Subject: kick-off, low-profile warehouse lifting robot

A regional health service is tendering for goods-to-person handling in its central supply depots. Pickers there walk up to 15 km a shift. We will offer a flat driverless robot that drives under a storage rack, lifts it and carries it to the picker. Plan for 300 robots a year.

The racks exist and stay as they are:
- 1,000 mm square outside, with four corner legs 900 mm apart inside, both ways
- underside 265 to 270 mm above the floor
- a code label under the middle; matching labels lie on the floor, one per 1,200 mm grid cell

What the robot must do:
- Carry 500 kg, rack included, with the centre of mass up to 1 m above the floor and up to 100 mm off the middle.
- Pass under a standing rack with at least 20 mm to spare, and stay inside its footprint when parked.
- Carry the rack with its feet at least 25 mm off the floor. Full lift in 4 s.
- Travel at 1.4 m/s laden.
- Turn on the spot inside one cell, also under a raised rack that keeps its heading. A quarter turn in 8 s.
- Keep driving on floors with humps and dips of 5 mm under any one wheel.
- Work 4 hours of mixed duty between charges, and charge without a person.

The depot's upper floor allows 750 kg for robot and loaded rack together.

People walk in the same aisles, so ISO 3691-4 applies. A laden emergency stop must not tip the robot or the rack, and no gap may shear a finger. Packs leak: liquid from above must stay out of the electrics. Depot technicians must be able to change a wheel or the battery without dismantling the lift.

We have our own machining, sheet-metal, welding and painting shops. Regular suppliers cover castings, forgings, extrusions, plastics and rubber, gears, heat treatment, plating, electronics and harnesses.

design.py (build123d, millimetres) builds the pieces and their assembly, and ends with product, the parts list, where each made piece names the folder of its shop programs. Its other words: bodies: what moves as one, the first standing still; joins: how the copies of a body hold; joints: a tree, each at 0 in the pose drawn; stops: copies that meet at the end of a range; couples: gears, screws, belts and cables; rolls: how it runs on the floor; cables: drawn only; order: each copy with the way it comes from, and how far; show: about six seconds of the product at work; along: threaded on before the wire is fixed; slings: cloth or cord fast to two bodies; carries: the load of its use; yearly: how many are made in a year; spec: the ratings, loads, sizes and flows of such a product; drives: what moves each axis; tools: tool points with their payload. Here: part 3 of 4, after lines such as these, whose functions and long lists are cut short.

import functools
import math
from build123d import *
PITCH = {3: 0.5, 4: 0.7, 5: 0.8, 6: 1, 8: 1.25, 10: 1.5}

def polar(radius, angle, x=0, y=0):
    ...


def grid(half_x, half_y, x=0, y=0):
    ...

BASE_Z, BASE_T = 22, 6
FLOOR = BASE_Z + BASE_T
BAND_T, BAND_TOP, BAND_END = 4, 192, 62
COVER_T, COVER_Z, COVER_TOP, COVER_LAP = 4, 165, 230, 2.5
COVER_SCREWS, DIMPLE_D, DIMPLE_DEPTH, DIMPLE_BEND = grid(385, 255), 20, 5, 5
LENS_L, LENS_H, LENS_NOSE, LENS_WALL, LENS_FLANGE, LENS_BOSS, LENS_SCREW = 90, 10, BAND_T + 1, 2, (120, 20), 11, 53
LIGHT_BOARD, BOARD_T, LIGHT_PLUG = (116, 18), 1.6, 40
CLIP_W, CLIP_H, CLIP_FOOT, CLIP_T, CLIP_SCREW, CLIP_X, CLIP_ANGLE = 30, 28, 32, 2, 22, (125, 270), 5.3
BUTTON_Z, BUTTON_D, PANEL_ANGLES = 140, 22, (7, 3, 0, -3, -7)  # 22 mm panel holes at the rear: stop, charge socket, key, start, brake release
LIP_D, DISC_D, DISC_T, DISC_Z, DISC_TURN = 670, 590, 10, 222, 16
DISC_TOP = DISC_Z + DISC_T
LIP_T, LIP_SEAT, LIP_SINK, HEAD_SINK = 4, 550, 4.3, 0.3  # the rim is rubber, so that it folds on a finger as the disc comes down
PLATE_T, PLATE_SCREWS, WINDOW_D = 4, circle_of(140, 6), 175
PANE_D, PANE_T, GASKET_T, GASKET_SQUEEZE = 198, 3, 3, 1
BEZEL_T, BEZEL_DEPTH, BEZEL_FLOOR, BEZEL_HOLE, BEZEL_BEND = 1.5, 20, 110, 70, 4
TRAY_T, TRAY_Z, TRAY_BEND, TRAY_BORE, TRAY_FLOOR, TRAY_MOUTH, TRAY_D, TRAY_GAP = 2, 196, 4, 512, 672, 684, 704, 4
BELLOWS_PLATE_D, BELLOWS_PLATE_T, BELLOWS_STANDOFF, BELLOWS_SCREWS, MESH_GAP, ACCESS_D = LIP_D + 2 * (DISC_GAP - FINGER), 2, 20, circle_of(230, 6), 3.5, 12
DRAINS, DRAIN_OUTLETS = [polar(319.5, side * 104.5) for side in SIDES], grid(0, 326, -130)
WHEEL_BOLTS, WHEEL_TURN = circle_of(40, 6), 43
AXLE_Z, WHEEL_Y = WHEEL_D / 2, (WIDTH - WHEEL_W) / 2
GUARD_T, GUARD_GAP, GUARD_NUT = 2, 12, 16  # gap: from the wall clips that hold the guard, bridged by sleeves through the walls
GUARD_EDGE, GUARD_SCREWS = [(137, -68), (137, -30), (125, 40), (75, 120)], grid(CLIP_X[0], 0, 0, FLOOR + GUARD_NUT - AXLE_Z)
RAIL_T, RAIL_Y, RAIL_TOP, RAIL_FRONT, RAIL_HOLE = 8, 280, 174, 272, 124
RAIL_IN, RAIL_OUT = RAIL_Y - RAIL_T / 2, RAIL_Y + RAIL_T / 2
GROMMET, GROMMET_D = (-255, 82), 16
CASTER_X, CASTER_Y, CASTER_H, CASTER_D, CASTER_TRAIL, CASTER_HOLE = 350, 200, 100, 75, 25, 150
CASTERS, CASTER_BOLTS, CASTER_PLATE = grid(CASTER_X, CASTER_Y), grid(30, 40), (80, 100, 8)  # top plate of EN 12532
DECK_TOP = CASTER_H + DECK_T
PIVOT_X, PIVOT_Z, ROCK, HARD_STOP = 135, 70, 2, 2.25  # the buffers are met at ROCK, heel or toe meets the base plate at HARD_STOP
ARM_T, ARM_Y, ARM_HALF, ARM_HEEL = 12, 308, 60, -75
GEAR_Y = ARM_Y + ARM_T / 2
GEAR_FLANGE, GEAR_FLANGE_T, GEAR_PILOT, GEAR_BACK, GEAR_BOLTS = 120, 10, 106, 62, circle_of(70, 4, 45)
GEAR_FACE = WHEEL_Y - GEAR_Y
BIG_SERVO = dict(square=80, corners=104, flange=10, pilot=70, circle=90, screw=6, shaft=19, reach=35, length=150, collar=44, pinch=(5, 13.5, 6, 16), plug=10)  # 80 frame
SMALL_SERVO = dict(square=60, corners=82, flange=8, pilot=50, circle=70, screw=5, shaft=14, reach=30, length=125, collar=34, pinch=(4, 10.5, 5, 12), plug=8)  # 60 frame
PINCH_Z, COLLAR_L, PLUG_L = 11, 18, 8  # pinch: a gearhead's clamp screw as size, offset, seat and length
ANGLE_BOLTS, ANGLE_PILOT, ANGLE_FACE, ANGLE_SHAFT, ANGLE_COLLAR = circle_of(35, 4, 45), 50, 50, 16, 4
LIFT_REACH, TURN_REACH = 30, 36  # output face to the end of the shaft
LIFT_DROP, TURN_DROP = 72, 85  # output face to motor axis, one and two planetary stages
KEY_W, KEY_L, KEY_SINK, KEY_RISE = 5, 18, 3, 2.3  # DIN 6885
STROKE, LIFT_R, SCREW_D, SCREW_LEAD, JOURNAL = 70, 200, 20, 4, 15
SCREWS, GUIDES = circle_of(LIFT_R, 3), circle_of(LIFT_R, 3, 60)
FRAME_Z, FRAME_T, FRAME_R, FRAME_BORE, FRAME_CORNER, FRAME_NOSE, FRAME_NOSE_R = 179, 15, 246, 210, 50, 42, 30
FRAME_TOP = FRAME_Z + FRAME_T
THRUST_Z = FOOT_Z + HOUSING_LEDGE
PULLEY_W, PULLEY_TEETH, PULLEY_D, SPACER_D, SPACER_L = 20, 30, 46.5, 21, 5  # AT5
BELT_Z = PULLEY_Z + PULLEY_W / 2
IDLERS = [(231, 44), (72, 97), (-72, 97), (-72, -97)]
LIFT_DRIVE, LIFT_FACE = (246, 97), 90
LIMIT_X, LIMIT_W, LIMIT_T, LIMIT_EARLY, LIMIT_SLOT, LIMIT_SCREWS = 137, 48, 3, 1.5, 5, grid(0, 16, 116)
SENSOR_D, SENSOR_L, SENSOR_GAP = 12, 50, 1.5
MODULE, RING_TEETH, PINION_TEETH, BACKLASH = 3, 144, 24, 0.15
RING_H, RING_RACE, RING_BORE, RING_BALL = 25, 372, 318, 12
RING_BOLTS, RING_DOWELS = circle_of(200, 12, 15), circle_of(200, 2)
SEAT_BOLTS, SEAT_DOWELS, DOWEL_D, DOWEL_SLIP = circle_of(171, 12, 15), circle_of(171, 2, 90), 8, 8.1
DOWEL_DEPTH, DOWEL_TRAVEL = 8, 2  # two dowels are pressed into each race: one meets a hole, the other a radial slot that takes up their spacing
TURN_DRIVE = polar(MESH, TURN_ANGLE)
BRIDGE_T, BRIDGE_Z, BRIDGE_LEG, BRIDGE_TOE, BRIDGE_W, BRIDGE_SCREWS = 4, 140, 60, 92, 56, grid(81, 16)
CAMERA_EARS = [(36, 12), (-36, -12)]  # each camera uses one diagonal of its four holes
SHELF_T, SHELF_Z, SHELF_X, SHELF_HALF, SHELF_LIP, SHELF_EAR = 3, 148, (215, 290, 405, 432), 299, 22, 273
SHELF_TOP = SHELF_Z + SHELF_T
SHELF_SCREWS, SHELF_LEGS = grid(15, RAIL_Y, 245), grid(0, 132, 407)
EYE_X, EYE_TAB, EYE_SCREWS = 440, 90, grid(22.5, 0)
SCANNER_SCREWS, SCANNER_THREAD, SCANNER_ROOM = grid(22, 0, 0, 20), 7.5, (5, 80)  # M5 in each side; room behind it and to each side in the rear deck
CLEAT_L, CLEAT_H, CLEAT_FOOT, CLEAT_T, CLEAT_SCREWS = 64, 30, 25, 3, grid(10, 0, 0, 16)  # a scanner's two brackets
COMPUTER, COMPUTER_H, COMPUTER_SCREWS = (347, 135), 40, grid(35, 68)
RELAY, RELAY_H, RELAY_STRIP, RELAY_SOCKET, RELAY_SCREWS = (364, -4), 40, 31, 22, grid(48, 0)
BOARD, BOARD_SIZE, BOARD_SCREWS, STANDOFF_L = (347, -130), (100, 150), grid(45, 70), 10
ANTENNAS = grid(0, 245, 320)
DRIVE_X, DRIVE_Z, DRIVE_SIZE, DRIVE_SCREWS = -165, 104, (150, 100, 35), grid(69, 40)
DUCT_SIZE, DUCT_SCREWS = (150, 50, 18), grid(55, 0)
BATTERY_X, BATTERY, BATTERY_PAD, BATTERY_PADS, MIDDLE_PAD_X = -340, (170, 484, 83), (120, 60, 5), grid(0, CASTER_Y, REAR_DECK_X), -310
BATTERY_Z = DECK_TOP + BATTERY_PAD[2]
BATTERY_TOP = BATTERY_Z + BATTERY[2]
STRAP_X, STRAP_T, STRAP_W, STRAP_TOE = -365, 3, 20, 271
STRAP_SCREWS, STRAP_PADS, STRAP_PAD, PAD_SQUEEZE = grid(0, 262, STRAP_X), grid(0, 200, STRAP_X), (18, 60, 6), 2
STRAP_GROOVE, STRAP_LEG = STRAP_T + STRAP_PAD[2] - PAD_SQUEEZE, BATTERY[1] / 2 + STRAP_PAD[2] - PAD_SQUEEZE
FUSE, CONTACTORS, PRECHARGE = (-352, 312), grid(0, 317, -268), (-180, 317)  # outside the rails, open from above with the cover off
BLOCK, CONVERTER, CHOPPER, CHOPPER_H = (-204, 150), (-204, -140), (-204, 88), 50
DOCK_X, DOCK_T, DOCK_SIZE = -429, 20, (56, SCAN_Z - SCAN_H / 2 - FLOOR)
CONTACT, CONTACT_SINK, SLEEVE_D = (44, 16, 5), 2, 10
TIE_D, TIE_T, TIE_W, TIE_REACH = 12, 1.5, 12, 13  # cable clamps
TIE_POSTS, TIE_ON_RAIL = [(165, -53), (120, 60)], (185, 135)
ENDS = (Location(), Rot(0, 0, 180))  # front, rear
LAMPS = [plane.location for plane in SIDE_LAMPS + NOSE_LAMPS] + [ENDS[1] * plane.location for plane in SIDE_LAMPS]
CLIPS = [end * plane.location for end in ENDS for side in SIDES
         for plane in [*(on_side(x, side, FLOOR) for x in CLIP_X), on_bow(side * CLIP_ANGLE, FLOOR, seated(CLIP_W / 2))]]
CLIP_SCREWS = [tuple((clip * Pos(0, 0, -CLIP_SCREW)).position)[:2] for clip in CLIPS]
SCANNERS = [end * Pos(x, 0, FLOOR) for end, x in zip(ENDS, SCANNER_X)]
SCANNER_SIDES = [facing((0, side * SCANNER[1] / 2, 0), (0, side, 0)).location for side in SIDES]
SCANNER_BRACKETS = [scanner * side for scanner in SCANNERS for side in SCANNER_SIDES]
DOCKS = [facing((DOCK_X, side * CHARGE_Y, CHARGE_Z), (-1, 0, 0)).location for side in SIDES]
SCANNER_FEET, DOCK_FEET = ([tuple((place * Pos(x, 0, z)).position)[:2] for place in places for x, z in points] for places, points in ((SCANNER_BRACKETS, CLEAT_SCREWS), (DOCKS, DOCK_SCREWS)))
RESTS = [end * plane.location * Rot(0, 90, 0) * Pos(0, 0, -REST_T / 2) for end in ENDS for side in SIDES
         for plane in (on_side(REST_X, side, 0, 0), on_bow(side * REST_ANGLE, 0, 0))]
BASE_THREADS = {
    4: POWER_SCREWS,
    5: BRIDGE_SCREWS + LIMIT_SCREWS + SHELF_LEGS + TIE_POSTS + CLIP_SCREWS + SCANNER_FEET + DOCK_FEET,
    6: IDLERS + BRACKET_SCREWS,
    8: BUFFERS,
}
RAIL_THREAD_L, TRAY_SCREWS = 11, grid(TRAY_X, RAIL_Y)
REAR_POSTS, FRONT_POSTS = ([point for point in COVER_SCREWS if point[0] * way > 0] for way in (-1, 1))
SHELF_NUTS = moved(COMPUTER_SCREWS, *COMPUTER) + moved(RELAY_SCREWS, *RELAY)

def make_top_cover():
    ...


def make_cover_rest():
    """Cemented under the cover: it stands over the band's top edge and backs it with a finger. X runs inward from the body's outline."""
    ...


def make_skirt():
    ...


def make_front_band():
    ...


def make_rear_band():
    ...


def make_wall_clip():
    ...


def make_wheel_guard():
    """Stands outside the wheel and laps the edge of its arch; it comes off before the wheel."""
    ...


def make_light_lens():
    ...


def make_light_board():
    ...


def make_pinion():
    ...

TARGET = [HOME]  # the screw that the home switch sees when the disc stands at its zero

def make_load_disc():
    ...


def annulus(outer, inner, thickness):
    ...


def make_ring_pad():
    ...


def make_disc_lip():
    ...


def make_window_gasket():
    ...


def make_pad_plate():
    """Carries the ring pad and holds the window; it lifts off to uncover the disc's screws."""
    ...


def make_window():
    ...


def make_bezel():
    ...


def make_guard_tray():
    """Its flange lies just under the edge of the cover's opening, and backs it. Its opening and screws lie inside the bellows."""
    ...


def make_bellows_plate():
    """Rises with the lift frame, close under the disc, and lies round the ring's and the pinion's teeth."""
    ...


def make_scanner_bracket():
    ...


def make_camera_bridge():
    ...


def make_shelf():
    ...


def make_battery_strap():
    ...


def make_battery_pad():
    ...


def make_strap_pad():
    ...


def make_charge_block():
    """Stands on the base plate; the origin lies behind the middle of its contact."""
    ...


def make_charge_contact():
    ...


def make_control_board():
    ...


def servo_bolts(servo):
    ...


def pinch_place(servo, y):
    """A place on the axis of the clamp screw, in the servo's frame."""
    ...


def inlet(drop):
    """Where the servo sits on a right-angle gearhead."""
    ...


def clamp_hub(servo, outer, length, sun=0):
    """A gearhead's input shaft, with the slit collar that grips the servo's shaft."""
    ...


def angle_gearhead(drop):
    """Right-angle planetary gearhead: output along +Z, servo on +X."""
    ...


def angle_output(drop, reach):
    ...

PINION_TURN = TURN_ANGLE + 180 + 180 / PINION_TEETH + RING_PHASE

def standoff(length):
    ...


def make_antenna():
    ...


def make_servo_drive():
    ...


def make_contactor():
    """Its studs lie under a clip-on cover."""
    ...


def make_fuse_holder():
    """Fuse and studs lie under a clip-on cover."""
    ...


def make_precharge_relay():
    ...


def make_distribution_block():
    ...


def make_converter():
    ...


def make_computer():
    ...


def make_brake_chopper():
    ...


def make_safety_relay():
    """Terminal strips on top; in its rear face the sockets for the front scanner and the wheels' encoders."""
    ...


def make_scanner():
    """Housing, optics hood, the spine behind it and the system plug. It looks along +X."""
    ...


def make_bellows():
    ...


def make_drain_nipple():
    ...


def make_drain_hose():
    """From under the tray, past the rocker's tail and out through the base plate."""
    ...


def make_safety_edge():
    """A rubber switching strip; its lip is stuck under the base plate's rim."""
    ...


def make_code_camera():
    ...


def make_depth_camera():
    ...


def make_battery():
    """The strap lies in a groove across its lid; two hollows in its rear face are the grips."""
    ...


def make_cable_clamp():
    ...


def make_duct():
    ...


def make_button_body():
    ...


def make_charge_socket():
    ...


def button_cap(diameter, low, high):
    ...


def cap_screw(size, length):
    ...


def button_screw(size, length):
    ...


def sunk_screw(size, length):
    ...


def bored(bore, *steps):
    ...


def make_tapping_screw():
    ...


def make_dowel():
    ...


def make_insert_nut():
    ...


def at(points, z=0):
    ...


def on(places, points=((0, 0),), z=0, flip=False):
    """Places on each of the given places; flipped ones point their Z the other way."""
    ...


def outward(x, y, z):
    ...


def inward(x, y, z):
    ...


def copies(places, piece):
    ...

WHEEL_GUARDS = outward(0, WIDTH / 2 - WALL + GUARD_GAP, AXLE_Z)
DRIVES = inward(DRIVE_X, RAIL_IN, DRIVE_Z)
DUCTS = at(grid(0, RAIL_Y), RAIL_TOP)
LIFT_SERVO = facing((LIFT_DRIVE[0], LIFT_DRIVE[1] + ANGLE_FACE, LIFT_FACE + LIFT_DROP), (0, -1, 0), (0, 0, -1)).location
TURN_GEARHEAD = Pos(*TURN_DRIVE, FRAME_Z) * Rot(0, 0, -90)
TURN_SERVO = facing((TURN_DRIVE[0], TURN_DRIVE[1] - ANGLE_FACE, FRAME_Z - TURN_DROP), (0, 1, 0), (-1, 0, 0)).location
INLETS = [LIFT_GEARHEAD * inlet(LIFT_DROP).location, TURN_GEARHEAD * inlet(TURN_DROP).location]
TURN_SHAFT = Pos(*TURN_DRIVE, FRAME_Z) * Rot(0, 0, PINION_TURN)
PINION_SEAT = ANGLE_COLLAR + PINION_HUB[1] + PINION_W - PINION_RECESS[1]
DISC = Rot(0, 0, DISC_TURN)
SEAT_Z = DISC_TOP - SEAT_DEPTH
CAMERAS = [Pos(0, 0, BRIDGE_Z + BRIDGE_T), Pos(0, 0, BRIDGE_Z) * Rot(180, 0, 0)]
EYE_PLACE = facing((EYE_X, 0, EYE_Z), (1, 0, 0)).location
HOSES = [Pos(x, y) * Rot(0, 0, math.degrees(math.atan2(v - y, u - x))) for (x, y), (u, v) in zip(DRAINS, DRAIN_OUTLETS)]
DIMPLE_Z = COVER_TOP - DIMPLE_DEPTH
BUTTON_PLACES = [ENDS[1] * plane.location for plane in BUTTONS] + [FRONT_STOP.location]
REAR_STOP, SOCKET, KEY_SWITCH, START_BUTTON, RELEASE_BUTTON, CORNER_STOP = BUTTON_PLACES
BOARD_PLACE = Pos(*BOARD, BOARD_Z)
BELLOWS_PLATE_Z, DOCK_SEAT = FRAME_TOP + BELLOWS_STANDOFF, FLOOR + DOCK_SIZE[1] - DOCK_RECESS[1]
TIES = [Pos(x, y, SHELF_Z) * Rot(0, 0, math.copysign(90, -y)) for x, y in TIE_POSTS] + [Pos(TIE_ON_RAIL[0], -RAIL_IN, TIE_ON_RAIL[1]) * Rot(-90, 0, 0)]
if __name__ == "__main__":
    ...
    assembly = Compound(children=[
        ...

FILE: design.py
        *copies(at(SEAT_DOWELS, FRAME_TOP - DOWEL_DEPTH) + on([DISC], RING_DOWELS, DISC_Z - DOWEL_DEPTH), make_dowel()),  # Dowel
        TURN_GEARHEAD * angle_gearhead(TURN_DROP),  # Turn gearhead-1
        TURN_SHAFT * angle_output(TURN_DROP, TURN_REACH),  # Turn gearhead output-1
        INLETS[1] * clamp_hub(SMALL_SERVO, 26, ANGLE_FACE - 10),  # Turn gearhead input-1
        TURN_SHAFT * Pos(0, 0, ANGLE_COLLAR) * make_pinion(),  # Pinion-1
        TURN_SHAFT * Pos(0, 0, PINION_SEAT) * annulus(20, 5.3, 2),  # Pinion washer-1
        TURN_SHAFT * Pos(0, 0, PINION_SEAT + 2) * button_screw(5, 12),  # Pinion screw-1
        DISC * Pos(0, 0, DISC_Z) * make_load_disc(),  # Load disc-1
        Pos(0, 0, DISC_TOP - LIP_SINK) * make_disc_lip(),  # Disc lip-1
        *copies(on([DISC], RING_BOLTS, DISC_TOP - HEAD_SINK), sunk_screw(8, 25)),  # Disc screw
        *copies(on([DISC], TARGET, DISC_Z, True), cap_screw(6, 8)),  # Home target
        Pos(0, 0, SEAT_Z) * make_bezel(),  # Bezel-1
        Pos(0, 0, SEAT_Z + BEZEL_T) * make_window(),  # Window-1
        Pos(0, 0, SEAT_Z + BEZEL_T + PANE_T) * make_window_gasket(),  # Window gasket-1
        DISC * Pos(0, 0, DISC_TOP) * make_pad_plate(),  # Pad plate-1
        *copies(on([DISC], PLATE_SCREWS, DISC_TOP + PLATE_T), sunk_screw(5, 12)),  # Plate screw
        Pos(0, 0, DISC_TOP + PLATE_T) * make_ring_pad(),  # Ring pad-1
        *copies(at(TRAY_SCREWS, RAIL_TOP), standoff(TRAY_Z - RAIL_TOP)),  # Tray standoff
        Pos(0, 0, TRAY_Z) * make_guard_tray(),  # Guard tray-1
        *copies(at(TRAY_SCREWS, TRAY_Z + TRAY_T), annulus(10, 5.3, 1)),  # Tray washer
        *copies(at(TRAY_SCREWS, TRAY_Z + TRAY_T + 1), button_screw(5, 12)),  # Tray screw
        Pos(0, 0, TRAY_Z + TRAY_T) * make_bellows(),  # Bellows-1
        *copies(at(BELLOWS_SCREWS, FRAME_TOP), standoff(BELLOWS_STANDOFF)),  # Bellows standoff
        Pos(0, 0, BELLOWS_PLATE_Z) * make_bellows_plate(),  # Bellows plate-1
        *copies(at(BELLOWS_SCREWS, BELLOWS_PLATE_Z + BELLOWS_PLATE_T), button_screw(5, 10)),  # Bellows screw
        *copies(at(DRAINS, TRAY_Z + TRAY_T), make_drain_nipple()),  # Drain nipple
        *copies(HOSES, make_drain_hose()),  # Drain hose

        make_camera_bridge(),  # Camera bridge-1
        *copies(CAMERAS, make_code_camera()),  # Code camera
        *copies(on(CAMERAS, CAMERA_EARS, 3), cap_screw(4, 8)),  # Camera screw
        *copies(at(BRIDGE_SCREWS, FLOOR + BRIDGE_T) + at(LIMIT_SCREWS, FLOOR + LIMIT_T), cap_screw(5, 10)),  # Stand screw
        *copies(DRIVES, make_servo_drive()),  # Servo drive
        *copies(on(DRIVES, DRIVE_SCREWS, 3), cap_screw(5, 10)),  # Drive screw
        *copies(DUCTS, make_duct()),  # Cable duct
        *copies(on(DUCTS, DUCT_SCREWS, 2), button_screw(5, 10)),  # Duct screw
        *copies(outward(GROMMET[0], RAIL_OUT, GROMMET[1]), bored(12, (GROMMET_D, -RAIL_T - 1, 0), (20, 0, 2))),  # Cable bushing
        *copies(at(CONTACTORS, FLOOR), make_contactor()),  # Contactor
        Pos(*FUSE, FLOOR) * make_fuse_holder(),  # Main fuse-1
        Pos(*PRECHARGE, FLOOR) * make_precharge_relay(),  # Precharge relay-1
        Pos(*BLOCK, FLOOR) * make_distribution_block(),  # Distribution block-1
        Pos(*CONVERTER, FLOOR) * make_converter(),  # Converter-1
        Pos(*CHOPPER, FLOOR) * make_brake_chopper(),  # Brake chopper-1
        *copies(SCANNERS, make_scanner()),  # Laser scanner
        *copies(SCANNER_BRACKETS, make_scanner_bracket()),  # Scanner bracket
        *copies(on(SCANNER_BRACKETS, SCANNER_SCREWS, CLEAT_T), button_screw(5, 10)),  # Scanner screw
        *copies(at(SCANNER_FEET, FLOOR + CLEAT_T), cap_screw(5, 8)),  # Scanner foot screw
        *copies(ENDS, make_safety_edge()),  # Safety edge
        *copies(at(BASE_THREADS[4], FLOOR + 3) + at(SHELF_NUTS, SHELF_TOP + 3), cap_screw(4, 8)),  # Unit screw
        *copies(at(BATTERY_PADS, DECK_TOP) + [Pos(MIDDLE_PAD_X, 0, DECK_TOP) * Rot(0, 0, 90)], make_battery_pad()),  # Battery pad
        Pos(BATTERY_X, 0, BATTERY_Z) * make_battery(),  # Battery-1
        *copies(at(STRAP_PADS, BATTERY_TOP - STRAP_T - STRAP_PAD[2]) + inward(STRAP_X, STRAP_LEG, BATTERY_Z + BATTERY[2] / 2), make_strap_pad()),  # Strap pad
        Pos(STRAP_X, 0, DECK_TOP) * make_battery_strap(),  # Battery strap-1
        *copies(at(STRAP_SCREWS, DECK_TOP + STRAP_T), annulus(10, 5.3, 1)),  # Strap washer
        *copies(at(STRAP_SCREWS, DECK_TOP + STRAP_T + 1), cap_screw(5, 10)),  # Strap screw
        *copies(DOCKS, make_charge_block()),  # Charge block
        *copies(on(DOCKS, z=DOCK_T - CONTACT_SINK), make_charge_contact()),  # Charge contact
        *copies(on(DOCKS, z=DOCK_T - CONTACT_SINK + CONTACT[2]), sunk_screw(5, 35)),  # Contact screw
        *copies(DOCKS, annulus(SLEEVE_D, 5.3, DOCK_T - CONTACT_SINK)),  # Contact sleeve
        *copies(on(DOCKS, flip=True), annulus(15, 5.3, 1.2)),  # Contact washer
        *copies(on(DOCKS, z=-1.2, flip=True), make_insert_nut()),  # Contact nut
        *copies(at(DOCK_FEET, DOCK_SEAT), annulus(10, 5.3, 1)),  # Block washer
        *copies(at(DOCK_FEET, DOCK_SEAT + 1), cap_screw(5, 35)),  # Block screw
        Pos(0, 0, SHELF_Z) * make_shelf(),  # Shelf-1
        *copies(at(SHELF_SCREWS + SHELF_LEGS, SHELF_TOP), annulus(10, 5.3, 1)),  # Shelf washer
        *copies(at(SHELF_SCREWS + SHELF_LEGS, SHELF_TOP + 1), cap_screw(5, 12)),  # Shelf screw
        *copies(on(at(SHELF_NUTS, SHELF_Z), flip=True), bored(4, (5.4, -0.9, 0), (7.9, 0, 2))),  # Clinch nut M4
        *copies(on(at(FRONT_POSTS + ANTENNAS, SHELF_Z), flip=True) + on(CLIPS[::3], [(0, GUARD_NUT)], -CLIP_T, True), bored(5, (6.4, -0.9, 0), (8.7, 0, 2))),  # Clinch nut M5
        *copies(on([BOARD_PLACE], BOARD_SCREWS, -STANDOFF_L), annulus(4.2, 3, STANDOFF_L)),  # Board standoff
        BOARD_PLACE * make_control_board(),  # Control board-1
        *copies(on([BOARD_PLACE], BOARD_SCREWS, BOARD_T), button_screw(3, 8)),  # Board screw
        Pos(*COMPUTER, SHELF_TOP) * make_computer(),  # Computer-1
        Pos(*RELAY, SHELF_TOP) * make_safety_relay(),  # Safety relay-1
        *copies(at(ANTENNAS, SHELF_TOP), make_antenna()),  # Antenna
        EYE_PLACE * make_depth_camera(),  # Depth camera-1
        *copies(on([EYE_PLACE], EYE_SCREWS, -SHELF_T, True), button_screw(3, 8)),  # Depth camera screw

        make_front_band(),  # Front band-1
        ENDS[1] * make_rear_band(),  # Rear band-1
        *copies(ENDS, make_skirt()),  # Skirt

        *copies(CLIPS, make_wall_clip()),  # Wall clip
        *copies(at(CLIP_SCREWS, FLOOR + CLIP_T), annulus(10, 5.3, 1)),  # Clip washer
        *copies(at(CLIP_SCREWS, FLOOR + CLIP_T + 1), cap_screw(5, 8)),  # Clip screw
        *copies(LAMPS, make_light_lens()),  # Light lens
        *copies(on(LAMPS, z=-LENS_BOSS - BOARD_T), make_light_board()),  # Light board
        *copies(on(LAMPS, grid(LENS_SCREW, 0), -LENS_BOSS - BOARD_T, True), make_tapping_screw()),  # Light screw
        *copies([REAR_STOP, CORNER_STOP], make_button_body()),  # Stop button
        *copies([REAR_STOP, CORNER_STOP], button_cap(30, 9, 16)),  # Stop mushroom
        SOCKET * make_charge_socket(),  # Charge socket-1
        KEY_SWITCH * make_button_body(),  # Main switch-1
        KEY_SWITCH * button_cap(24, 6.2, 12),  # Main switch barrel-1
        START_BUTTON * make_button_body(),  # Start button-1
        START_BUTTON * button_cap(22, 9, 12),  # Start cap-1
        RELEASE_BUTTON * make_button_body(),  # Release button-1
        RELEASE_BUTTON * button_cap(22, 9, 12),  # Release cap-1
        *copies(on(BUTTON_PLACES[:-1], z=-BAND_T - 0.1, flip=True) + on([CORNER_STOP], z=-BAND_T - 0.7, flip=True), annulus(29, BUTTON_D, 5)),  # Button ring
        *copies(at(SHELF_LEGS + TIE_POSTS, FLOOR), standoff(SHELF_Z - FLOOR)),  # Long standoff
        *copies(at(REAR_POSTS, DECK_TOP), standoff(DIMPLE_Z - COVER_T - DECK_TOP)),  # Cover standoff
        *copies(TIES, make_cable_clamp()),  # Cable clamp
        *copies(on(TIES, z=TIE_T), button_screw(5, 10)),  # Cable clamp screw
        *copies(at(FRONT_POSTS, SHELF_TOP), standoff(DIMPLE_Z - COVER_T - SHELF_TOP)),  # Short standoff
        make_top_cover(),  # Top cover-1
        *copies(RESTS, make_cover_rest()),  # Cover rest
        *copies(at(COVER_SCREWS, DIMPLE_Z), annulus(15, 5.3, 1.2)),  # Cover washer
        *copies(at(COVER_SCREWS, DIMPLE_Z + 1.2), button_screw(5, 16)),  # Cover screw
        *copies(WHEEL_GUARDS, make_wheel_guard()),  # Wheel guard
        *copies(on(WHEEL_GUARDS, GUARD_SCREWS, -GUARD_GAP), annulus(SLEEVE_D, 5.3, GUARD_GAP)),  # Guard sleeve
        *copies(on(WHEEL_GUARDS, GUARD_SCREWS, GUARD_T), button_screw(5, 20)),  # Guard screw
    ])


# ---------------------------------------------------------------- the product

def made(material, finish, **more):
    return {"material": material, "finish": finish, **more}


def bought(name, finish=None, grams=None, threads=(), material=None):
    return {key: value for key, value in dict(bought=name, finish=finish, grams=grams, threads=list(threads), material=material).items() if value}


def thread(size, start, end, male=False, pitch=None):
    return {"male": male, "d": size, "pitch": pitch or PITCH[size], "from": list(start), "to": list(end)}


def tapped(points, size, start, end):
    return [thread(size, (x, y, start), (x, y, end)) for x, y in points]


def stud(size, length):
    return [thread(size, (0, 0, 0), (0, 0, -length), True)]


def pinch_thread(servo):
    size, _, seat, length = servo["pinch"]
    return [thread(size, pinch_place(servo, -0.75).position, pinch_place(servo, seat - length - 1).position)]


def plug_thread(servo, place):
    return [thread(servo["plug"], *[(place * pinch_place(servo, servo["square"] / 2 - depth)).position for depth in (0, PLUG_L + 2)])]


def angle_threads(drop):
    flange = [thread(5, *[inlet(drop).from_local_coords((x, y, z)) for z in (0, 12)]) for x, y in servo_bolts(SMALL_SERVO)]
    return tapped(ANGLE_BOLTS, 5, 0, -12) + flange + plug_thread(SMALL_SERVO, inlet(drop).location)


STEEL, FRAME_STEEL, ALUMINIUM, SHEET_ALUMINIUM = "mild steel S235", "structural steel S355", "aluminium 6061-T6", "aluminium 5052-H32"
GREEN, BLACK, FRAME_BLACK, DISC_GREY = "#4cb83c plastic", "#0e1012 plastic", "#17181a paint", "#4f4b48 paint"
MADE = {
    "Top cover": made("ABS", GREEN), "Skirt": made("ABS", GREEN), "Front band": made("ABS", BLACK), "Rear band": made("ABS", BLACK),
    "Wall clip": made(SHEET_ALUMINIUM, "aluminium"), "Light lens": made("PC", "#d8dcd8 plastic"), "Light board": made("FR4", "white plastic"),
    "Base plate": made(FRAME_STEEL, FRAME_BLACK), "Rail": made(FRAME_STEEL, FRAME_BLACK), "Rib": made(FRAME_STEEL, FRAME_BLACK), "Pivot lug": made(FRAME_STEEL, FRAME_BLACK),
    "Rear deck": made(FRAME_STEEL, FRAME_BLACK), **{name: made(FRAME_STEEL, "#3b3f44 paint") for name in ("Front deck", "Rocker arm", "Pivot boss")},
    "Flanged bush": made("phosphor bronze", "bronze"), "Pivot pin": made("steel C45", "steel"), "Keeper plate": made(STEEL, "zinc steel"),
    "Wheel hub": made(ALUMINIUM, "aluminium"), "Wheel tread": made("TPU", "black rubber"),
    "Bearing housing": made(ALUMINIUM, "aluminium"), "Nut carrier": made(ALUMINIUM, "aluminium"), "Guide column": made(ALUMINIUM, "aluminium"),
    "Guide post": made("steel C45", "steel"), "Idler post": made("free-cutting steel 11SMnPb30", "blackened steel"), "Idler roller": made(ALUMINIUM, "aluminium"),
    "Motor bracket": made(STEEL, "zinc steel"), "Limit bracket": made(STEEL, "zinc steel"), "Lift frame": made(ALUMINIUM, "aluminium"),
    "Pinion": made("case-hardening steel 16MnCr5", "steel"), "Load disc": made(ALUMINIUM, DISC_GREY), "Pad plate": made(ALUMINIUM, DISC_GREY),
    "Disc lip": made("rubber NBR", "#4f4b48 plastic"), "Bellows plate": made(SHEET_ALUMINIUM, "#1c1d1f aluminium"), "Cover rest": made("ABS", BLACK),
    "Ring pad": made("rubber NBR", "#454344 plastic"), "Window": made("PC", "clear"), "Window gasket": made("foam", "black rubber"),
    "Bezel": made("aluminium 1050-H14", "aluminium"), "Camera bridge": made(STEEL, "zinc steel"), "Shelf": made(SHEET_ALUMINIUM, "aluminium"),
    "Battery strap": made(STEEL, "zinc steel"), "Battery pad": made("rubber NBR", "black rubber"), "Charge block": made("acetal (POM)", BLACK),
    "Charge contact": made("copper", "nickel"), "Control board": made("FR4", "green plastic"),
    "Deep rib": made(FRAME_STEEL, FRAME_BLACK), "Lift seat": made(FRAME_STEEL, FRAME_BLACK), "Guard tray": made(SHEET_ALUMINIUM, "#1c1d1f aluminium"), "Strap pad": made("foam", "black rubber"),
    "Stop washer": made(STEEL, "zinc steel"), "Scanner bracket": made(STEEL, "zinc steel"),
    "Wheel guard": made(SHEET_ALUMINIUM, "#1c1d1f aluminium"),
}

CASTER = "twin-wheel swivel castor 75 mm, 100 mm high, 500 kg, polyurethane treads"
WHEEL_GEARBOX = "planetary wheel gearbox 20:1, 100 N m, crossed-roller output for 8 kN, IP65"
LIFT_GEARBOX = "right-angle planetary gearbox 10:1, 60 frame, 20 N m, 16 mm shaft, 1.5 kN radial"
TURN_GEARBOX = "right-angle planetary gearbox 40:1, 60 frame, 40 N m, 16 mm shaft, 1.5 kN radial at 30 mm from the flange"
WHEEL_MOTOR = "servo motor 48 V 750 W, 2.4 N m, 3000 rpm, with brake and absolute encoder with a safe sin/cos output, PL d"
SMALL_MOTOR = "servo motor 48 V 400 W, 1.27 N m, 3000 rpm, with brake and absolute encoder"
LIFT_SCREW = "self-locking trapezoidal screw Tr 20 x 4 with flanged bronze nut 30 long, ends machined, journal h6"
SLEWING = "four-point slewing ring bearing 318 x 438, sealed, 144 outer teeth of module 3, static axial rating 120 kN"
THRUST = "angular-contact ball bearing 7202 B 2RS, 15 x 35 x 11"
STOP, START, MAIN = "emergency stop button 22 mm, two NC contacts 24 V 2 A", "start push button 22 mm, 24 V 2 A", "key switch 22 mm, on and off, 60 V 1 A"
RELEASE = "brake release push button 22 mm, two NO contacts 24 V 2 A"
BUTTON_THREAD = [thread(BUTTON_D, (0, 0, 0), (0, 0, -14), True, 1)]
BLACK_STEEL = "blackened steel"
BOUGHT = {
    "Caster plate": bought(CASTER, "zinc steel", 600, material="steel"),
    "Weld nut": bought("hexagon weld nut DIN 929 M8", "steel", 6, tapped([(0, 0)], 8, 6.5, -0.9), "steel"),
    "Caster fork": bought(CASTER, "zinc steel", 550, material="steel"), "Caster wheels": bought(CASTER, "#2a2a2a plastic", 500),
    "Rocker buffer": bought("rubber buffer 30 x 15 with M8 stud", "black rubber", 28, stud(8, BASE_T), "rubber"),
    "Pivot shim": bought("shim rings DIN 988 25 x 35, a pack of 1.4", "steel", 5, material="steel"),
    "Wheel gearhead": bought(WHEEL_GEARBOX, "#8a8c8e paint", 3600, tapped(servo_bolts(BIG_SERVO), 6, -GEAR_BACK, 14 - GEAR_BACK) + plug_thread(BIG_SERVO, Pos(0, 0, -GEAR_BACK)), "steel"),
    "Wheel gearhead output": bought(WHEEL_GEARBOX, BLACK_STEEL, 2600, tapped(WHEEL_BOLTS, 8, GEAR_FACE, GEAR_FACE - 18), "steel"),
    "Wheel gearhead input": bought(WHEEL_GEARBOX, "steel", 200, pinch_thread(BIG_SERVO), "steel"),
    "Wheel servo": bought(WHEEL_MOTOR, "#1d1f22 paint", 2500, material="aluminium"), "Wheel servo rotor": bought(WHEEL_MOTOR, "steel", 800, material="steel"),
    "Small servo": bought(SMALL_MOTOR, "#1d1f22 paint", 1300, material="aluminium"), "Small servo rotor": bought(SMALL_MOTOR, "steel", 380, material="steel"),
    "Lift gearhead": bought(LIFT_GEARBOX, "#8a8c8e paint", 1200, angle_threads(LIFT_DROP), "aluminium"),
    "Lift gearhead output": bought(LIFT_GEARBOX, "steel", 380, material="steel"), "Lift gearhead input": bought(LIFT_GEARBOX, "steel", 110, pinch_thread(SMALL_SERVO), "steel"),
    "Turn gearhead": bought(TURN_GEARBOX, "#8a8c8e paint", 1400, angle_threads(TURN_DROP), "aluminium"),
    "Turn gearhead output": bought(TURN_GEARBOX, "steel", 420, tapped([(0, 0)], 5, TURN_REACH, TURN_REACH - 12.5), "steel"),
    "Turn gearhead input": bought(TURN_GEARBOX, "steel", 110, pinch_thread(SMALL_SERVO), "steel"),
    "Lift screw": bought(LIFT_SCREW, "steel", 340, [thread(JOURNAL, (0, 0, THRUST_Z), (0, 0, THRUST_Z - 9), True, 1)], "steel"),
    "Lift nut": bought(LIFT_SCREW, "bronze", 320, material="phosphor bronze"),
    "Thrust bearing inner": bought(THRUST, "steel", 17, material="steel"), "Thrust bearing outer": bought(THRUST, "steel", 28, material="steel"),
    "Circlip": bought("circlip DIN 472 35 x 1.5", BLACK_STEEL, 4, material="spring steel"),
    "Locknut": bought("self-locking bearing nut M15 x 1 with face pin holes", BLACK_STEEL, 17, [thread(JOURNAL, (0, 0, 0), (0, 0, 7), pitch=1)], "steel"),
    "Screw pulley": bought("timing pulley AT5, 30 teeth, 16 wide, no hub, bore 15 with keyway", "aluminium", 80, material="aluminium"),
    "Motor pulley": bought("timing pulley AT5, 30 teeth, 16 wide, one flange, no hub, bore 16 with keyway", "aluminium", 80,
                           [thread(5, (ANGLE_SHAFT / 2 + KEY_RISE, 0, PULLEY_W / 2), (PULLEY_D / 2 - 2, 0, PULLEY_W / 2))], "aluminium"),
    "Pulley spacer": bought("ground spacer ring 15 x 21 x 5", "steel", 7, material="steel"),
    "Key": bought("parallel key DIN 6885 A 5 x 5 x 18", "steel", 4, material="steel"),
    "Belt": bought("endless polyurethane timing belt 16 AT5 1555, high-flex steel cords, 1.2 kN working pull", "black rubber", 85, material="rubber"),
    "Idler bearing inner": bought("BEARING 6001"), "Idler bearing outer": bought("BEARING 6001"),
    "Slewing ring inner": bought(SLEWING, BLACK_STEEL, 5400, material="steel"),
    "Slewing ring outer": bought(SLEWING, BLACK_STEEL, 7200, tapped(RING_BOLTS, 8, RING_H, RING_H - 18), "steel"),
    "Inductive switch": bought("inductive proximity sensor M12, 4 mm on all metals, 24 V PNP", "nickel", 25, [thread(SENSOR_D, (0, 0, 0), (0, 0, 5 - SENSOR_L), True, 1)], "brass"),
    "Code camera": bought("floor-code camera with ring light, Ethernet, 24 V 4 W", "aluminium", 220, material="aluminium"),
    "Depth camera": bought("depth camera, USB 5 V 3 W", "aluminium", 75, tapped(EYE_SCREWS, 3, 0, 6), "aluminium"),
    "Laser scanner": bought("safety laser scanner type 3, PL d, 107 x 103 x 80, 24 V 4 W, 3 m protective and 10 m warning field, switched field sets, two safety outputs", "#202226 plastic", 670,
                            [thread(5, *[(side * Pos(x, y, -depth)).position for depth in (0, SCANNER_THREAD)]) for side in SCANNER_SIDES for x, y in SCANNER_SCREWS], "aluminium"),
    "Brake chopper": bought("brake chopper, on at 60 V, with 2.2 ohm 100 W resistor in one case, 1.6 kW for 2 s", "aluminium", 420, material="aluminium"),
    "Bellows": bought("round bellows of polyurethane-coated fabric, 608 x 636, 16 shut and 90 open, with a solid foot", "black rubber", 280, material="fabric"),
    "Drain nipple": bought("flanged nylon hose nipple, barbed, for 9 mm hose", "black plastic", 1, material="PA6"),
    "Drain hose": {**bought("soft PVC hose 9 x 12, 190 long", "#c9d0d2 plastic", 12, material="PVC"), "flexible": True},
    "Safety edge": bought("self-adhesive rubber safety edge 14 x 8, 1.4 m, 8.2 kohm", "black rubber", 220, material="rubber"),
    "Servo drive": bought("two-axis servo drive 48 V (72 V at most), 2 x 25 A (60 A peak), 24 V logic and brake supply, CAN, two-channel safe torque off", "#2d4f7c paint", 650, material="aluminium"),
    "Contactor": bought("DC contactor 100 A with mirror contact and terminal cover, coil 24 V 4 W", "#26282b plastic", 240),
    "Precharge relay": bought("precharge relay with 22 ohm 50 W resistor in one case, coil 24 V 1 W", "aluminium", 110),
    "Main fuse": bought("bolt-down fuse 60 A 70 V in its covered holder", "#b8322a plastic", 60),
    "Distribution block": bought("finger-safe two-pole distribution block 125 A", "#9a9da0 plastic", 120),
    "Converter": bought("DC/DC converter 48 V to 24 V, 150 W", "aluminium", 380, material="aluminium"),
    "Computer": bought("fanless navigation computer 24 V 20 W with radio and inertial sensor", "#33363a paint", 650, material="aluminium"),
    "Safety relay": bought("programmable safety relay PL e with safe speed and direction monitor for two sin/cos encoders, 24 V 6 W, two-channel inputs, delayed outputs, contactor feedback, CAN",
                           "#e3c01c plastic", 380),
    "Antenna": bought("stub antenna 2.4 and 5 GHz with M5 stud", "black plastic", 18, stud(5, 6)),
    "Battery": bought("lithium iron phosphate battery 51.2 V 30 Ah, 16S2P, with protection board, fused charge inlet, switch input, shunt and thermistors", "#24508f paint", 14000),
    "Cable duct": bought("slotted wiring duct 50 x 18, 150 long", "#8d9094 plastic", 34, material="PVC"),
    "Cable bushing": bought("nylon push-in cable bushing 16 x 12", "black plastic", 2, material="PA6"),
    "Stop button": bought(STOP, "#e3c01c plastic", 25, BUTTON_THREAD), "Stop mushroom": bought(STOP, "#c4161c plastic", 10),
    "Start button": bought(START, "black plastic", 25, BUTTON_THREAD), "Start cap": bought(START, "#2b7fd0 plastic", 4),
    "Main switch": bought(MAIN, "black plastic", 30, BUTTON_THREAD), "Main switch barrel": bought(MAIN, "nickel", 20),
    "Release button": bought(RELEASE, "black plastic", 25, BUTTON_THREAD), "Release cap": bought(RELEASE, "#e8e8e4 plastic", 4),
    "Charge socket": bought("panel socket 22 mm with cap, two poles, 60 V 15 A", "black plastic", 30, BUTTON_THREAD),
    "Cable clamp": bought("nylon P-clip for 12 mm bundles", "black plastic", 2, material="PA6"),
    "Contact sleeve": bought("brass spacer 10 x 5.3 x 18", "brass", 9, material="brass"),
    "Guard sleeve": bought("brass spacer 10 x 5.3 x 12", "brass", 6, material="brass"),
    "Button ring": bought("panel ring M22 x 1", "black plastic", 2, [thread(BUTTON_D, (0, 0, 0), (0, 0, 5), pitch=1)]),
    **{f"{name} standoff": bought(f"hexagon standoff M5 x {length}, male and female", "zinc steel", round(0.67 * length), stud(5, 6) + tapped([(0, 0)], 5, length, length - 12), "steel")
       for name, length in (("Long", SHELF_Z - FLOOR), ("Cover", DIMPLE_Z - COVER_T - DECK_TOP), ("Short", DIMPLE_Z - COVER_T - SHELF_TOP),
                            ("Bellows", BELLOWS_STANDOFF), ("Tray", TRAY_Z - RAIL_TOP))},
    **{name: bought(size, "zinc steel", grams, material="steel") for name, size, grams in (
        ("Post washer", "washer ISO 7093 8.4 x 24 x 2", 6), ("Idler washer", "washer DIN 7349 6.4 x 17 x 3", 5),
        ("Pinion washer", "large washer 5.3 x 20 x 2", 4), ("Cover washer", "washer ISO 7093 5.3 x 15 x 1.2", 1.5),
        ("Contact washer", "washer ISO 7093 5.3 x 15 x 1.2", 1.5))},
    **{f"{name} washer": bought("ISO7089 M5") for name in ("Block", "Strap", "Shelf", "Clip", "Tray")},
    **{name: bought(size, BLACK_STEEL) for name, size in (("Wheel bolt", "ISO4762 M8x25"), ("Plate screw", "ISO10642 M5x12"), ("Cover screw", "ISO7380 M5x16"), ("Guard screw", "ISO7380 M5x20"))},
    **{name: bought(size) for name, size in {
        "Wheel clamp screw": "ISO4762 M5x16", "Small clamp screw": "ISO4762 M4x12", "Wheel access plug": "ISO4026 M10x8", "Small access plug": "ISO4026 M8x8",
        "Keeper screw": "ISO4762 M6x12", "Caster screw": "ISO4762 M8x20", "Wheel servo screw": "ISO4762 M6x20", "Gearhead screw": "ISO4762 M8x20",
        "Foot screw": "ISO4762 M6x16", "Carrier screw": "ISO4762 M6x20", "Post screw": "ISO7380 M8x16", "Idler screw": "ISO4762 M6x60",
        "Bracket washer": "ISO7089 M6", "Bracket screw": "ISO4762 M6x14", "Pulley set screw": "ISO4026 M5x10", "Small servo screw": "ISO4762 M5x16",
        "Lift gearhead screw": "ISO7380 M5x16", "Angle gearhead screw": "ISO4762 M5x16", "Switch nut": "ISO4035 M12x1", "Ring screw": "ISO4762 M8x30", "Dowel": "ISO2338 8x16",
        "Pinion screw": "ISO7380 M5x12", "Disc screw": "ISO10642 M8x25", "Home target": "ISO4762 M6x8", "Camera screw": "ISO4762 M4x8",
        "Stop screw": "ISO7380 M8x16", "Bellows screw": "ISO7380 M5x10", "Scanner screw": "ISO7380 M5x10", "Scanner foot screw": "ISO4762 M5x8",
        "Cable clamp screw": "ISO7380 M5x10", "Rear caster screw": "ISO4762 M8x14", "Jack bolt": "ISO4017 M6x16", "Tray screw": "ISO7380 M5x12",
        "Stand screw": "ISO4762 M5x10", "Drive screw": "ISO4762 M5x10", "Duct screw": "ISO7380 M5x10", "Unit screw": "ISO4762 M4x8",
        "Strap screw": "ISO4762 M5x10", "Contact screw": "ISO10642 M5x35", "Contact nut": "ISO7040 M5", "Block screw": "ISO4762 M5x35",
        "Shelf screw": "ISO4762 M5x12", "Clinch nut M4": "CLINCH M4", "Clinch nut M5": "CLINCH M5", "Board standoff": "STANDOFF M3x10",
        "Board screw": "ISO7380 M3x8", "Depth camera screw": "ISO7380 M3x8", "Clip screw": "ISO4762 M5x8", "Light screw": "TAPPING 2.9x9.5"}.items()},
}


def some(piece, first, last=None):
    return [f"{piece}-{k}" for k in range(first, (last or first) + 1)]


def share(piece, k, count):
    """The copies of a piece that belong to the k-th of several like units."""
    return some(piece, (k - 1) * count + 1, k * count)


def each(k, *pieces):
    return [f"{piece}-{k}" for piece in pieces]


HANDS = ((1, "left", 1), (2, "right", -1))
CORNERS = ("front left", "front right", "rear left", "rear right")
X, Y, Z = Vector(1, 0, 0), Vector(0, 1, 0), Vector(0, 0, 1)

bodies = {
    "frame": ["Base plate-1"],
    **{f"{hand} rocker": each(k, "Rocker arm", "Front deck", "Pivot boss", "Flanged bush", "Caster plate", "Wheel gearhead", "Wheel servo", "Wheel access plug") + each(k + 2, "Flanged bush")
       + [copy for piece in ("Caster screw", "Weld nut", "Wheel servo screw", "Gearhead screw") for copy in share(piece, k, 4)] for k, hand, _ in HANDS},
    **{f"{hand} wheel": each(k, "Wheel hub", "Wheel tread", "Wheel gearhead output") + share("Wheel bolt", k, 6) for k, hand, _ in HANDS},
    **{f"{hand} rotor": each(k, "Wheel servo rotor", "Wheel gearhead input", "Wheel clamp screw") for k, hand, _ in HANDS},
    **{f"{name} swivel": each(k, "Caster fork") for k, name in enumerate(CORNERS, 1)},
    **{f"{name} caster": each(k, "Caster wheels") for k, name in enumerate(CORNERS, 1)},
    **{f"screw {k}": each(k, "Lift screw", "Screw pulley", "Pulley spacer", "Key", "Locknut", "Thrust bearing inner") + each(k + 3, "Thrust bearing inner") for k in (1, 2, 3)},
    **{f"idler {k}": each(k, "Idler roller", "Idler bearing outer") + each(k + 4, "Idler bearing outer") for k in (1, 2, 3, 4)},
    "lift pulley": ["Lift gearhead output-1", "Motor pulley-1", "Key-4", "Pulley set screw-1"],
    "lift rotor": ["Small servo rotor-1", "Lift gearhead input-1", "Small clamp screw-1"],
    "lift": ["Lift frame-1", "Slewing ring inner-1", "Turn gearhead-1", "Small servo-2", "Small access plug-2", "Inductive switch-3", "Switch nut-3", "Switch nut-6"]
    + [copy for k in (1, 2, 3) for copy in each(k, "Lift nut", "Nut carrier", "Guide post", "Post washer", "Post screw", "Stop washer", "Stop screw")]
    + some("Carrier screw", 1, 24) + some("Ring screw", 1, 12) + some("Dowel", 1, 2) + some("Small servo screw", 5, 8) + some("Angle gearhead screw", 1, 4)
    + ["Bellows plate-1"] + some("Bellows standoff", 1, 6) + some("Bellows screw", 1, 6),
    "pinion": ["Pinion-1", "Turn gearhead output-1", "Key-5", "Pinion washer-1", "Pinion screw-1"],
    "turn rotor": ["Small servo rotor-2", "Turn gearhead input-1", "Small clamp screw-2"],
    "turntable": each(1, "Load disc", "Slewing ring outer", "Home target", "Bezel", "Window gasket", "Window", "Pad plate", "Ring pad", "Disc lip")
    + some("Disc screw", 1, 12) + some("Plate screw", 1, 6) + some("Dowel", 3, 4),
}


def hinge(name, base, point, axis, **more):
    return {"name": name, "type": "hinge", "on": base, "moves": name, "at": list(point), "axis": list(axis), **more}


joints = [
    *[hinge(f"{hand} rocker", "frame", (PIVOT_X, side * ARM_Y, PIVOT_Z), Y, range=[-ROCK, ROCK], holds_by="load") for _, hand, side in HANDS],  # each follows the floor on its side
    *[hinge(f"{hand} wheel", f"{hand} rocker", (0, side * WHEEL_Y, AXLE_Z), Y) for _, hand, side in HANDS],
    *[hinge(f"{hand} rotor", f"{hand} rocker", (0, side * (GEAR_Y - GEAR_BACK), AXLE_Z), Y) for _, hand, side in HANDS],
    *[hinge(f"{name} swivel", base, (x, y, CASTER_H), Z) for name, base, (x, y) in zip(CORNERS, ("left rocker", "right rocker", "frame", "frame"), CASTERS)],
    *[hinge(f"{name} caster", f"{name} swivel", (x - CASTER_TRAIL, y, CASTER_D / 2), Y) for name, (x, y) in zip(CORNERS, CASTERS)],
    {"name": "lift", "type": "slide", "on": "frame", "moves": "lift", "at": [0, 0, FRAME_Z], "axis": list(Z), "range": [0, STROKE]},
    *[hinge(f"screw {k}", "frame", (x, y, BELT_Z), Z) for k, (x, y) in enumerate(SCREWS, 1)],
    *[hinge(f"idler {k}", "frame", (x, y, BELT_Z), Z) for k, (x, y) in enumerate(IDLERS, 1)],
    hinge("lift pulley", "frame", (*LIFT_DRIVE, BELT_Z), Z),
    hinge("lift rotor", "frame", LIFT_SERVO.position, Y),
    hinge("turntable", "lift", (0, 0, DISC_Z), Z),
    hinge("pinion", "lift", (*TURN_DRIVE, FRAME_TOP), Z),
    hinge("turn rotor", "lift", TURN_SERVO.position, Y),
]

couples = [
    *[{"follows": f"{hand} rotor", "drive": f"{hand} wheel", "ratio": 20, "between": each(k, "Wheel gearhead input", "Wheel gearhead output"), "unit": True} for k, hand, _ in HANDS],
    *[{"follows": f"screw {k}", "drive": "lift", "ratio": -360 / SCREW_LEAD, "between": each(k, "Lift screw", "Lift nut"), "unit": True} for k in (1, 2, 3)],
    *[{"follows": "lift pulley", "drive": f"screw {k}", "between": ["Motor pulley-1", f"Screw pulley-{k}"], "belt": "Belt-1"} for k in (1, 2, 3)],
    *[{"follows": f"idler {k}", "drive": f"screw {n}", "between": [f"Idler roller-{k}", f"Screw pulley-{n}"], "belt": "Belt-1", "crossed": True} for k, n in ((1, 1), (2, 1), (3, 2), (4, 3))],
    {"follows": "lift rotor", "drive": "lift pulley", "ratio": 10, "between": ["Lift gearhead input-1", "Lift gearhead output-1"], "unit": True},
    {"follows": "pinion", "drive": "turntable", "ratio": -RING_TEETH / PINION_TEETH, "between": ["Pinion-1", "Slewing ring outer-1"]},
    {"follows": "turn rotor", "drive": "pinion", "ratio": 40, "between": ["Turn gearhead input-1", "Turn gearhead output-1"], "unit": True},
]

RIBS = some("Rib", 1, 3) + ["Deep rib-1"]
joins = [
    # MIG fillet welds, stitched
    *[[copy, "Base plate-1", "weld"] for copy in some("Rail", 1, 2) + RIBS + some("Lift seat", 1, 6) + some("Pivot lug", 1, 2)],
    *[[copy, f"Rail-{k}", "weld"] for k in (1, 2) for copy in RIBS + ["Rear deck-1"]],
    *[[f"Lift seat-{k}", rib, "weld"] for rib, seats in zip(RIBS, ((2, 3), (1, 4, 6), (1,), (2, 3, 5))) for k in seats],
    *[[copy, f"Rocker arm-{k}", "weld"] for k in (1, 2) for copy in each(k, "Front deck", "Pivot boss")],
    *[[copy, f"Front deck-{k}", "weld"] for k in (1, 2) for copy in share("Weld nut", k, 4)],
    *[[*each(k, "Cable bushing", "Rail"), "press"] for k in (1, 2)],
    *[[f"Flanged bush-{k + n}", f"Pivot boss-{k}", "press"] for k in (1, 2) for n in (0, 2)],
    *[[f"Flanged bush-{k + n}", f"Guide column-{k}", "press"] for k in (1, 2, 3) for n in (4, 7)],
    *[[f"Wheel tread-{k}", f"Wheel hub-{k}", "overmould"] for k in (1, 2)],
    *[[*each(k, "Wheel gearhead input", "Wheel servo rotor"), "clamp"] for k in (1, 2)],
    ["Lift gearhead input-1", "Small servo rotor-1", "clamp"], ["Turn gearhead input-1", "Small servo rotor-2", "clamp"],
    *[[f"Idler bearing outer-{k + n}", f"Idler roller-{k}", "press"] for k in (1, 2, 3, 4) for n in (0, 4)],
    *[[f"Circlip-{k}", f"Bearing housing-{k}", "snap"] for k in (1, 2, 3)],
    *[[copy, "Slewing ring inner-1", "press"] for copy in some("Dowel", 1, 2)],
    *[[copy, "Slewing ring outer-1", "press"] for copy in some("Dowel", 3, 4)],
    *[[f"Clinch nut M5-{5 + k // 3}", f"Wall clip-{k}", "press"] for k in (1, 4, 7, 10)],
    *[[copy, "Shelf-1", "press"] for copy in some("Clinch nut M4", 1, 6) + some("Clinch nut M5", 1, 4) + some("Board standoff", 1, 4)],
    # ABS cement between ABS pieces, solvent-free polymer adhesive on clips and lenses, contact adhesive under rubber and foam
    *[[copy, "Front band-1", "glue"] for copy in ["Skirt-1"] + some("Wall clip", 1, 6) + some("Light lens", 1, 4)],
    *[[copy, "Rear band-1", "glue"] for copy in ["Skirt-2"] + some("Wall clip", 7, 12) + some("Light lens", 5, 6)],
    *[[copy, "Top cover-1", "glue"] for copy in some("Cover rest", 1, 8)],
    ["Ring pad-1", "Pad plate-1", "glue"], ["Disc lip-1", "Load disc-1", "glue"], *[[copy, "Rear deck-1", "glue"] for copy in some("Battery pad", 1, 3)],
    *[[copy, "Battery strap-1", "glue"] for copy in some("Strap pad", 1, 4)], *[[copy, "Base plate-1", "glue"] for copy in some("Safety edge", 1, 2)],
    # polyurethane sealant under the bellows' ends and the drains' flanges
    ["Bellows-1", "Guard tray-1", "glue"], ["Bellows-1", "Bellows plate-1", "glue"],
    *[join for k in (1, 2) for join in ([f"Drain nipple-{k}", "Guard tray-1", "glue"], [*each(k, "Drain hose", "Drain nipple"), "press"])],
]


def put(names, way=Z, travel=40, **more):
    return {"put": [names] if isinstance(names, str) else names, "from": [round(v, 4) for v in way], "travel": travel, **more}


def first(*names):
    return {"put": list(names)}


def group(name, steps, way=Z, travel=200, sidestep=None):
    """A sidestep is the short last move into place."""
    way_in = {"put": [f"@{name}"], "path": [list(sidestep), list(way * travel)]} if sidestep else put(f"@{name}", way, travel)
    return [{"group": name, "steps": steps}, way_in]


def normal(place):
    return Plane(place).z_dir


def wall_steps(band_copy, skirt_copy, way, clips, lamps):
    steps = [first(band_copy), put(skirt_copy, way, 450)]
    for k in clips:
        inside = -normal(CLIPS[k - 1])
        if k % 3 == 1:  # the clips beside the wheels also hold the guards
            steps += group(f"clip {k}", [first(f"Wall clip-{k}"), put(f"Clinch nut M5-{5 + k // 3}", inside, 15)], inside, 20)
        else:
            steps += [put(f"Wall clip-{k}", inside, 20)]
    for k in lamps:
        inside = -normal(LAMPS[k - 1])
        steps += [put(f"Light lens-{k}", inside, 20), put(f"Light board-{k}", inside, 20), put(share("Light screw", k, 2), inside, 20)]
    return steps


def button_steps(ring, *names):
    way = normal(BUTTON_PLACES[ring - 1])
    return [put(list(names), way), put(f"Button ring-{ring}", -way)]


def servo_steps(size, k, way, pinch_way):
    """A servo goes onto its gearhead; the clamp screw is tightened through the access hole, which is then plugged."""
    return [put(each(k, f"{size} servo", f"{size} servo rotor"), way, 50), put(share(f"{size} servo screw", k, 4), way, 170),
            put(f"{size} clamp screw-{k}", pinch_way, 60), put(f"{size} access plug-{k}", pinch_way, 30)]


# Steel screws are class 10.9 and, where they go into metal, are set with medium thread locker. Bushes, lift screws and gear teeth are greased.
# Service: with the guards off, wheels and drive units come out sideways; casters come out from below. With the cover off, fuse, contactors, battery plugs and lifting eyes lie open;
# with the wheel guards and an end wall off too, the battery slides out rearward and the shelf forward, under the lowered disc. The turn drive needs disc and tray off.
# Belt change: disc and tray off, lift drive out, and from below three locknuts and three stop screws. The lift frame then rises out of bearings and bushes
# with ring, turn drive, lift screws and posts still on it, so nothing is aligned afresh; with the leads over it unplugged, the belt lifts off.
order = [
    first("Base plate-1"), put(some("Rail", 1, 2)), put(RIBS, travel=170), put(some("Lift seat", 1, 6), travel=60), put(some("Pivot lug", 1, 2)), put("Rear deck-1", travel=110),
    put(some("Rocker buffer", 1, 4) + some("Battery pad", 1, 3)), put(each(3, "Caster plate", "Caster fork", "Caster wheels"), -Z, 110), put(each(4, "Caster plate", "Caster fork", "Caster wheels"), -Z, 110),
    put(some("Rear caster screw", 1, 8), -Z, 100), put("Jack bolt-1", X, 20),
    *[step for k, hand, side in HANDS for step in (
        *group(f"{hand} rocker", [
            first(f"Front deck-{k}"), put(share("Weld nut", k, 4)), put(f"Rocker arm-{k}", side * Y), put(f"Pivot boss-{k}", -side * Y),
            put(f"Flanged bush-{k}", -side * Y, 20), put(f"Flanged bush-{k + 2}", side * Y, 20),
            put(each(k, "Caster plate", "Caster fork", "Caster wheels"), -Z), put(share("Caster screw", k, 4), -Z, 100)]),
        put(each(k, "Pivot shim") + each(k + 2, "Pivot shim"), travel=110), put(f"Pivot pin-{k}", side * Y, 80), put(f"Keeper plate-{k}", Z, 20), put(share("Keeper screw", k, 2), side * Y, 20),
        put(f"Servo drive-{k}", travel=130), put(share("Drive screw", k, 4), -side * Y, 60), put(f"Cable bushing-{k}", side * Y, 20))],
    *[step for k, hand, side in HANDS for step in (
        *group(f"{hand} drive unit", [first(*each(k, "Wheel gearhead", "Wheel gearhead output", "Wheel gearhead input")),
                                      *servo_steps("Wheel", k, -side * Y, Z)], side * Y, 290),
        put(share("Gearhead screw", k, 4), side * Y),
        # the tread is moulded onto its hub
        *group(f"{hand} wheel", [first(f"Wheel hub-{k}"), {"put": [f"Wheel tread-{k}"], "in_place": "poured"}], side * Y, 60), put(share("Wheel bolt", k, 6), side * Y))],
    *[step for k in (1, 2, 3) for step in group(f"screw unit {k}", [
        first(*each(k, "Lift screw", "Lift nut")), put(f"Nut carrier-{k}", travel=100), put(share("Carrier screw", k, 4), -Z, 30),
        put(f"Key-{k}", X, 10), put(f"Screw pulley-{k}", -Z, 60), put(f"Pulley spacer-{k}", -Z, 40),
        *group(f"bearing block {k}", [first(f"Bearing housing-{k}"), put(each(k, "Thrust bearing inner", "Thrust bearing outer")),
                                      put(each(k + 3, "Thrust bearing inner", "Thrust bearing outer")), put(f"Circlip-{k}", travel=10)], -Z, 40),
        put(f"Locknut-{k}", -Z, 20)])],
    *[step for k in (1, 2, 3) for step in group(f"guide {k}", [
        first(f"Guide column-{k}"), put(f"Flanged bush-{k + 4}", -Z, 100), put(f"Flanged bush-{k + 7}", Z, 20), put(f"Guide post-{k}", Z, 170)])],
    put(some("Foot screw", 1, 24), travel=20),
    *[step for k in (1, 2, 3, 4) for step in group(f"idler {k}", [
        first(f"Idler roller-{k}"), put(each(k + 4, "Idler bearing inner", "Idler bearing outer"), -Z, 20),
        put(each(k, "Idler bearing inner", "Idler bearing outer"), -Z, 20), put(f"Idler post-{k}", -Z, 20)], travel=170, sidestep=10 * Y if k == 1 else None)],
    put(some("Idler washer", 1, 4), travel=20), put(some("Idler screw", 1, 4), travel=70),
    {"put": ["Belt-1"], "in_place": "threaded"},  # the endless belt drops slack over the nut carriers, with the nuts set level; the motor's pulley then drops into it
    *group("lift drive", [
        first(*each(1, "Lift gearhead", "Lift gearhead output", "Lift gearhead input")), *servo_steps("Small", 1, Y, Z),
        put("Motor bracket-1", -Z), put(some("Lift gearhead screw", 1, 4), -Z, 20), put("Key-4", Y, 10), put("Motor pulley-1", -Z), put("Pulley set screw-1", Y, 20)]),
    put(some("Bracket washer", 1, 4), travel=20), put(some("Bracket screw", 1, 4), travel=20),
    *group("limit switches", [first("Limit bracket-1"), put(some("Inductive switch", 1, 2), X, 60), put(some("Switch nut", 1, 2), X), put(some("Switch nut", 4, 5), -X)]),
    *group("cameras", [first("Camera bridge-1"), put("Code camera-1"), put(some("Camera screw", 1, 2), travel=10), put("Code camera-2", -Z, 20), put(some("Camera screw", 3, 4), -Z, 10)]),
    put(some("Stand screw", 1, 6), travel=200),
    put(some("Contactor", 1, 2) + each(1, "Main fuse", "Precharge relay", "Distribution block", "Converter", "Brake chopper"), travel=200),
    put(some("Unit screw", 1, 14), travel=200),
    *[step for k in (1, 2) for step in group(f"scanner {k}", [first(f"Laser scanner-{k}"), *[
        put(copy, normal(SCANNER_BRACKETS[n - 1]), 20) for n in (2 * k - 1, 2 * k) for copy in (f"Scanner bracket-{n}", share("Scanner screw", n, 2))]], (X, -X)[k - 1], 150)],
    put(some("Scanner foot screw", 1, 8), travel=20),
    put(some("Cable duct", 1, 2)), put(some("Duct screw", 1, 4)),
    put(some("Long standoff", 1, 4), travel=20), put(some("Cable clamp", 1, 2)), put(some("Cable clamp screw", 1, 2)), put("Cable clamp-3", Y, 20), put("Cable clamp screw-3", Y, 20),
    *group("lift frame", [
        first("Lift frame-1"),
        *group("turn drive", [first(*each(1, "Turn gearhead", "Turn gearhead output", "Turn gearhead input")),
                              *servo_steps("Small", 2, -Y, -Z), put("Key-5", Vector(*polar(1, PINION_TURN)), 10)], -Z, 40),
        put(some("Angle gearhead screw", 1, 4), travel=30), put("Inductive switch-3", travel=60), put("Switch nut-3"), put("Switch nut-6", -Z)]),
    # carriers and posts find their places in the frame's loose seats, and are tightened with the lift down
    put(some("Carrier screw", 13, 24), travel=30), put(some("Post washer", 1, 3), travel=20), put(some("Post screw", 1, 3), travel=30),
    put(some("Stop washer", 1, 3), -Z, 20), put(some("Stop screw", 1, 3), -Z, 30),
    # the dowels are pressed on the bench, with the anvil behind the race that takes them, so that no force crosses the balls
    *group("slewing ring", [first(*each(1, "Slewing ring inner", "Slewing ring outer")), put(some("Dowel", 1, 2), -Z, 20), put(some("Dowel", 3, 4), travel=20)], travel=40),
    put(some("Ring screw", 1, 12)),
    put("Pinion-1", travel=50), put("Pinion washer-1", travel=20), put("Pinion screw-1", travel=30),
    put(some("Tray standoff", 1, 4) + some("Bellows standoff", 1, 6) + some("Cover standoff", 1, 2), travel=20),
    *group("tray", [first("Guard tray-1"), put(some("Drain nipple", 1, 2), travel=25), put("Bellows-1"), put("Bellows plate-1")], travel=60),
    put(some("Tray washer", 1, 4), travel=30), put(some("Tray screw", 1, 4) + some("Bellows screw", 1, 6), travel=40), {"put": some("Drain hose", 1, 2), "in_place": "threaded"},
    *group("disc", [first("Load disc-1"), put("Home target-1", -Z, 20), put("Disc lip-1", travel=10)], travel=30), put(some("Disc screw", 1, 12), travel=30),
    put("Bezel-1"), put("Window-1"), put("Window gasket-1"), *group("pad", [first("Pad plate-1"), put("Ring pad-1")], travel=20), put(some("Plate screw", 1, 6), travel=20),
    *group("shelf", [
        first("Shelf-1"), put(some("Clinch nut M4", 1, 6) + some("Clinch nut M5", 1, 4) + some("Board standoff", 1, 4), -Z, 15),
        put("Depth camera-1", X), put(some("Depth camera screw", 1, 2), -X, 15), put(each(1, "Computer", "Safety relay", "Control board") + some("Antenna", 1, 2) + some("Short standoff", 1, 2)),
        put(some("Unit screw", 15, 20) + some("Board screw", 1, 4), travel=15)], X, 270, 2.5 * Z),
    put(some("Shelf washer", 1, 6), travel=20), put(some("Shelf screw", 1, 6), travel=20),
    *[step for k in (1, 2) for step in group(f"charge block {k}", [
        first(f"Charge block-{k}"), put(f"Contact sleeve-{k}", -X, 25), put(f"Charge contact-{k}", -X, 10), put(f"Contact screw-{k}", -X),
        put(f"Contact washer-{k}", X, 20), put(f"Contact nut-{k}", X, 20)], -X, 60)],
    put(some("Block washer", 1, 4), travel=20), put(some("Block screw", 1, 4), travel=60), put("Battery-1", -X, 230),
    *group("strap", [first("Battery strap-1"), put(some("Strap pad", 1, 2), -Z, 90), put(some("Strap pad", 3, 4), X, 30)], travel=130),
    put(some("Strap washer", 1, 2), travel=20), put(some("Strap screw", 1, 2), travel=20),
    put("Safety edge-1", X, 400), put("Safety edge-2", -X, 400),
    *group("front wall", wall_steps("Front band-1", "Skirt-1", X, range(1, 7), range(1, 5)) + button_steps(6, *each(2, "Stop button", "Stop mushroom")), X, 450),
    *group("rear wall", wall_steps("Rear band-1", "Skirt-2", -X, range(7, 13), (5, 6)) + button_steps(1, *each(1, "Stop button", "Stop mushroom")) + button_steps(2, "Charge socket-1")
           + button_steps(3, *each(1, "Main switch", "Main switch barrel")) + button_steps(4, *each(1, "Start button", "Start cap"))
           + button_steps(5, *each(1, "Release button", "Release cap")), -X, 450),
    put(some("Clip washer", 1, 12), travel=20), put(some("Clip screw", 1, 12), travel=20),
    *group("cover", [first("Top cover-1"), put(some("Cover rest", 1, 8), -Z, 70)], travel=80), put(some("Cover washer", 1, 4), travel=10), put(some("Cover screw", 1, 4), travel=20),
    *[step for k, _, side in HANDS for step in (
        put(share("Guard sleeve", k, 2), side * Y, 20), put(f"Wheel guard-{k}", side * Y), put(share("Guard screw", k, 2), side * Y))],
]
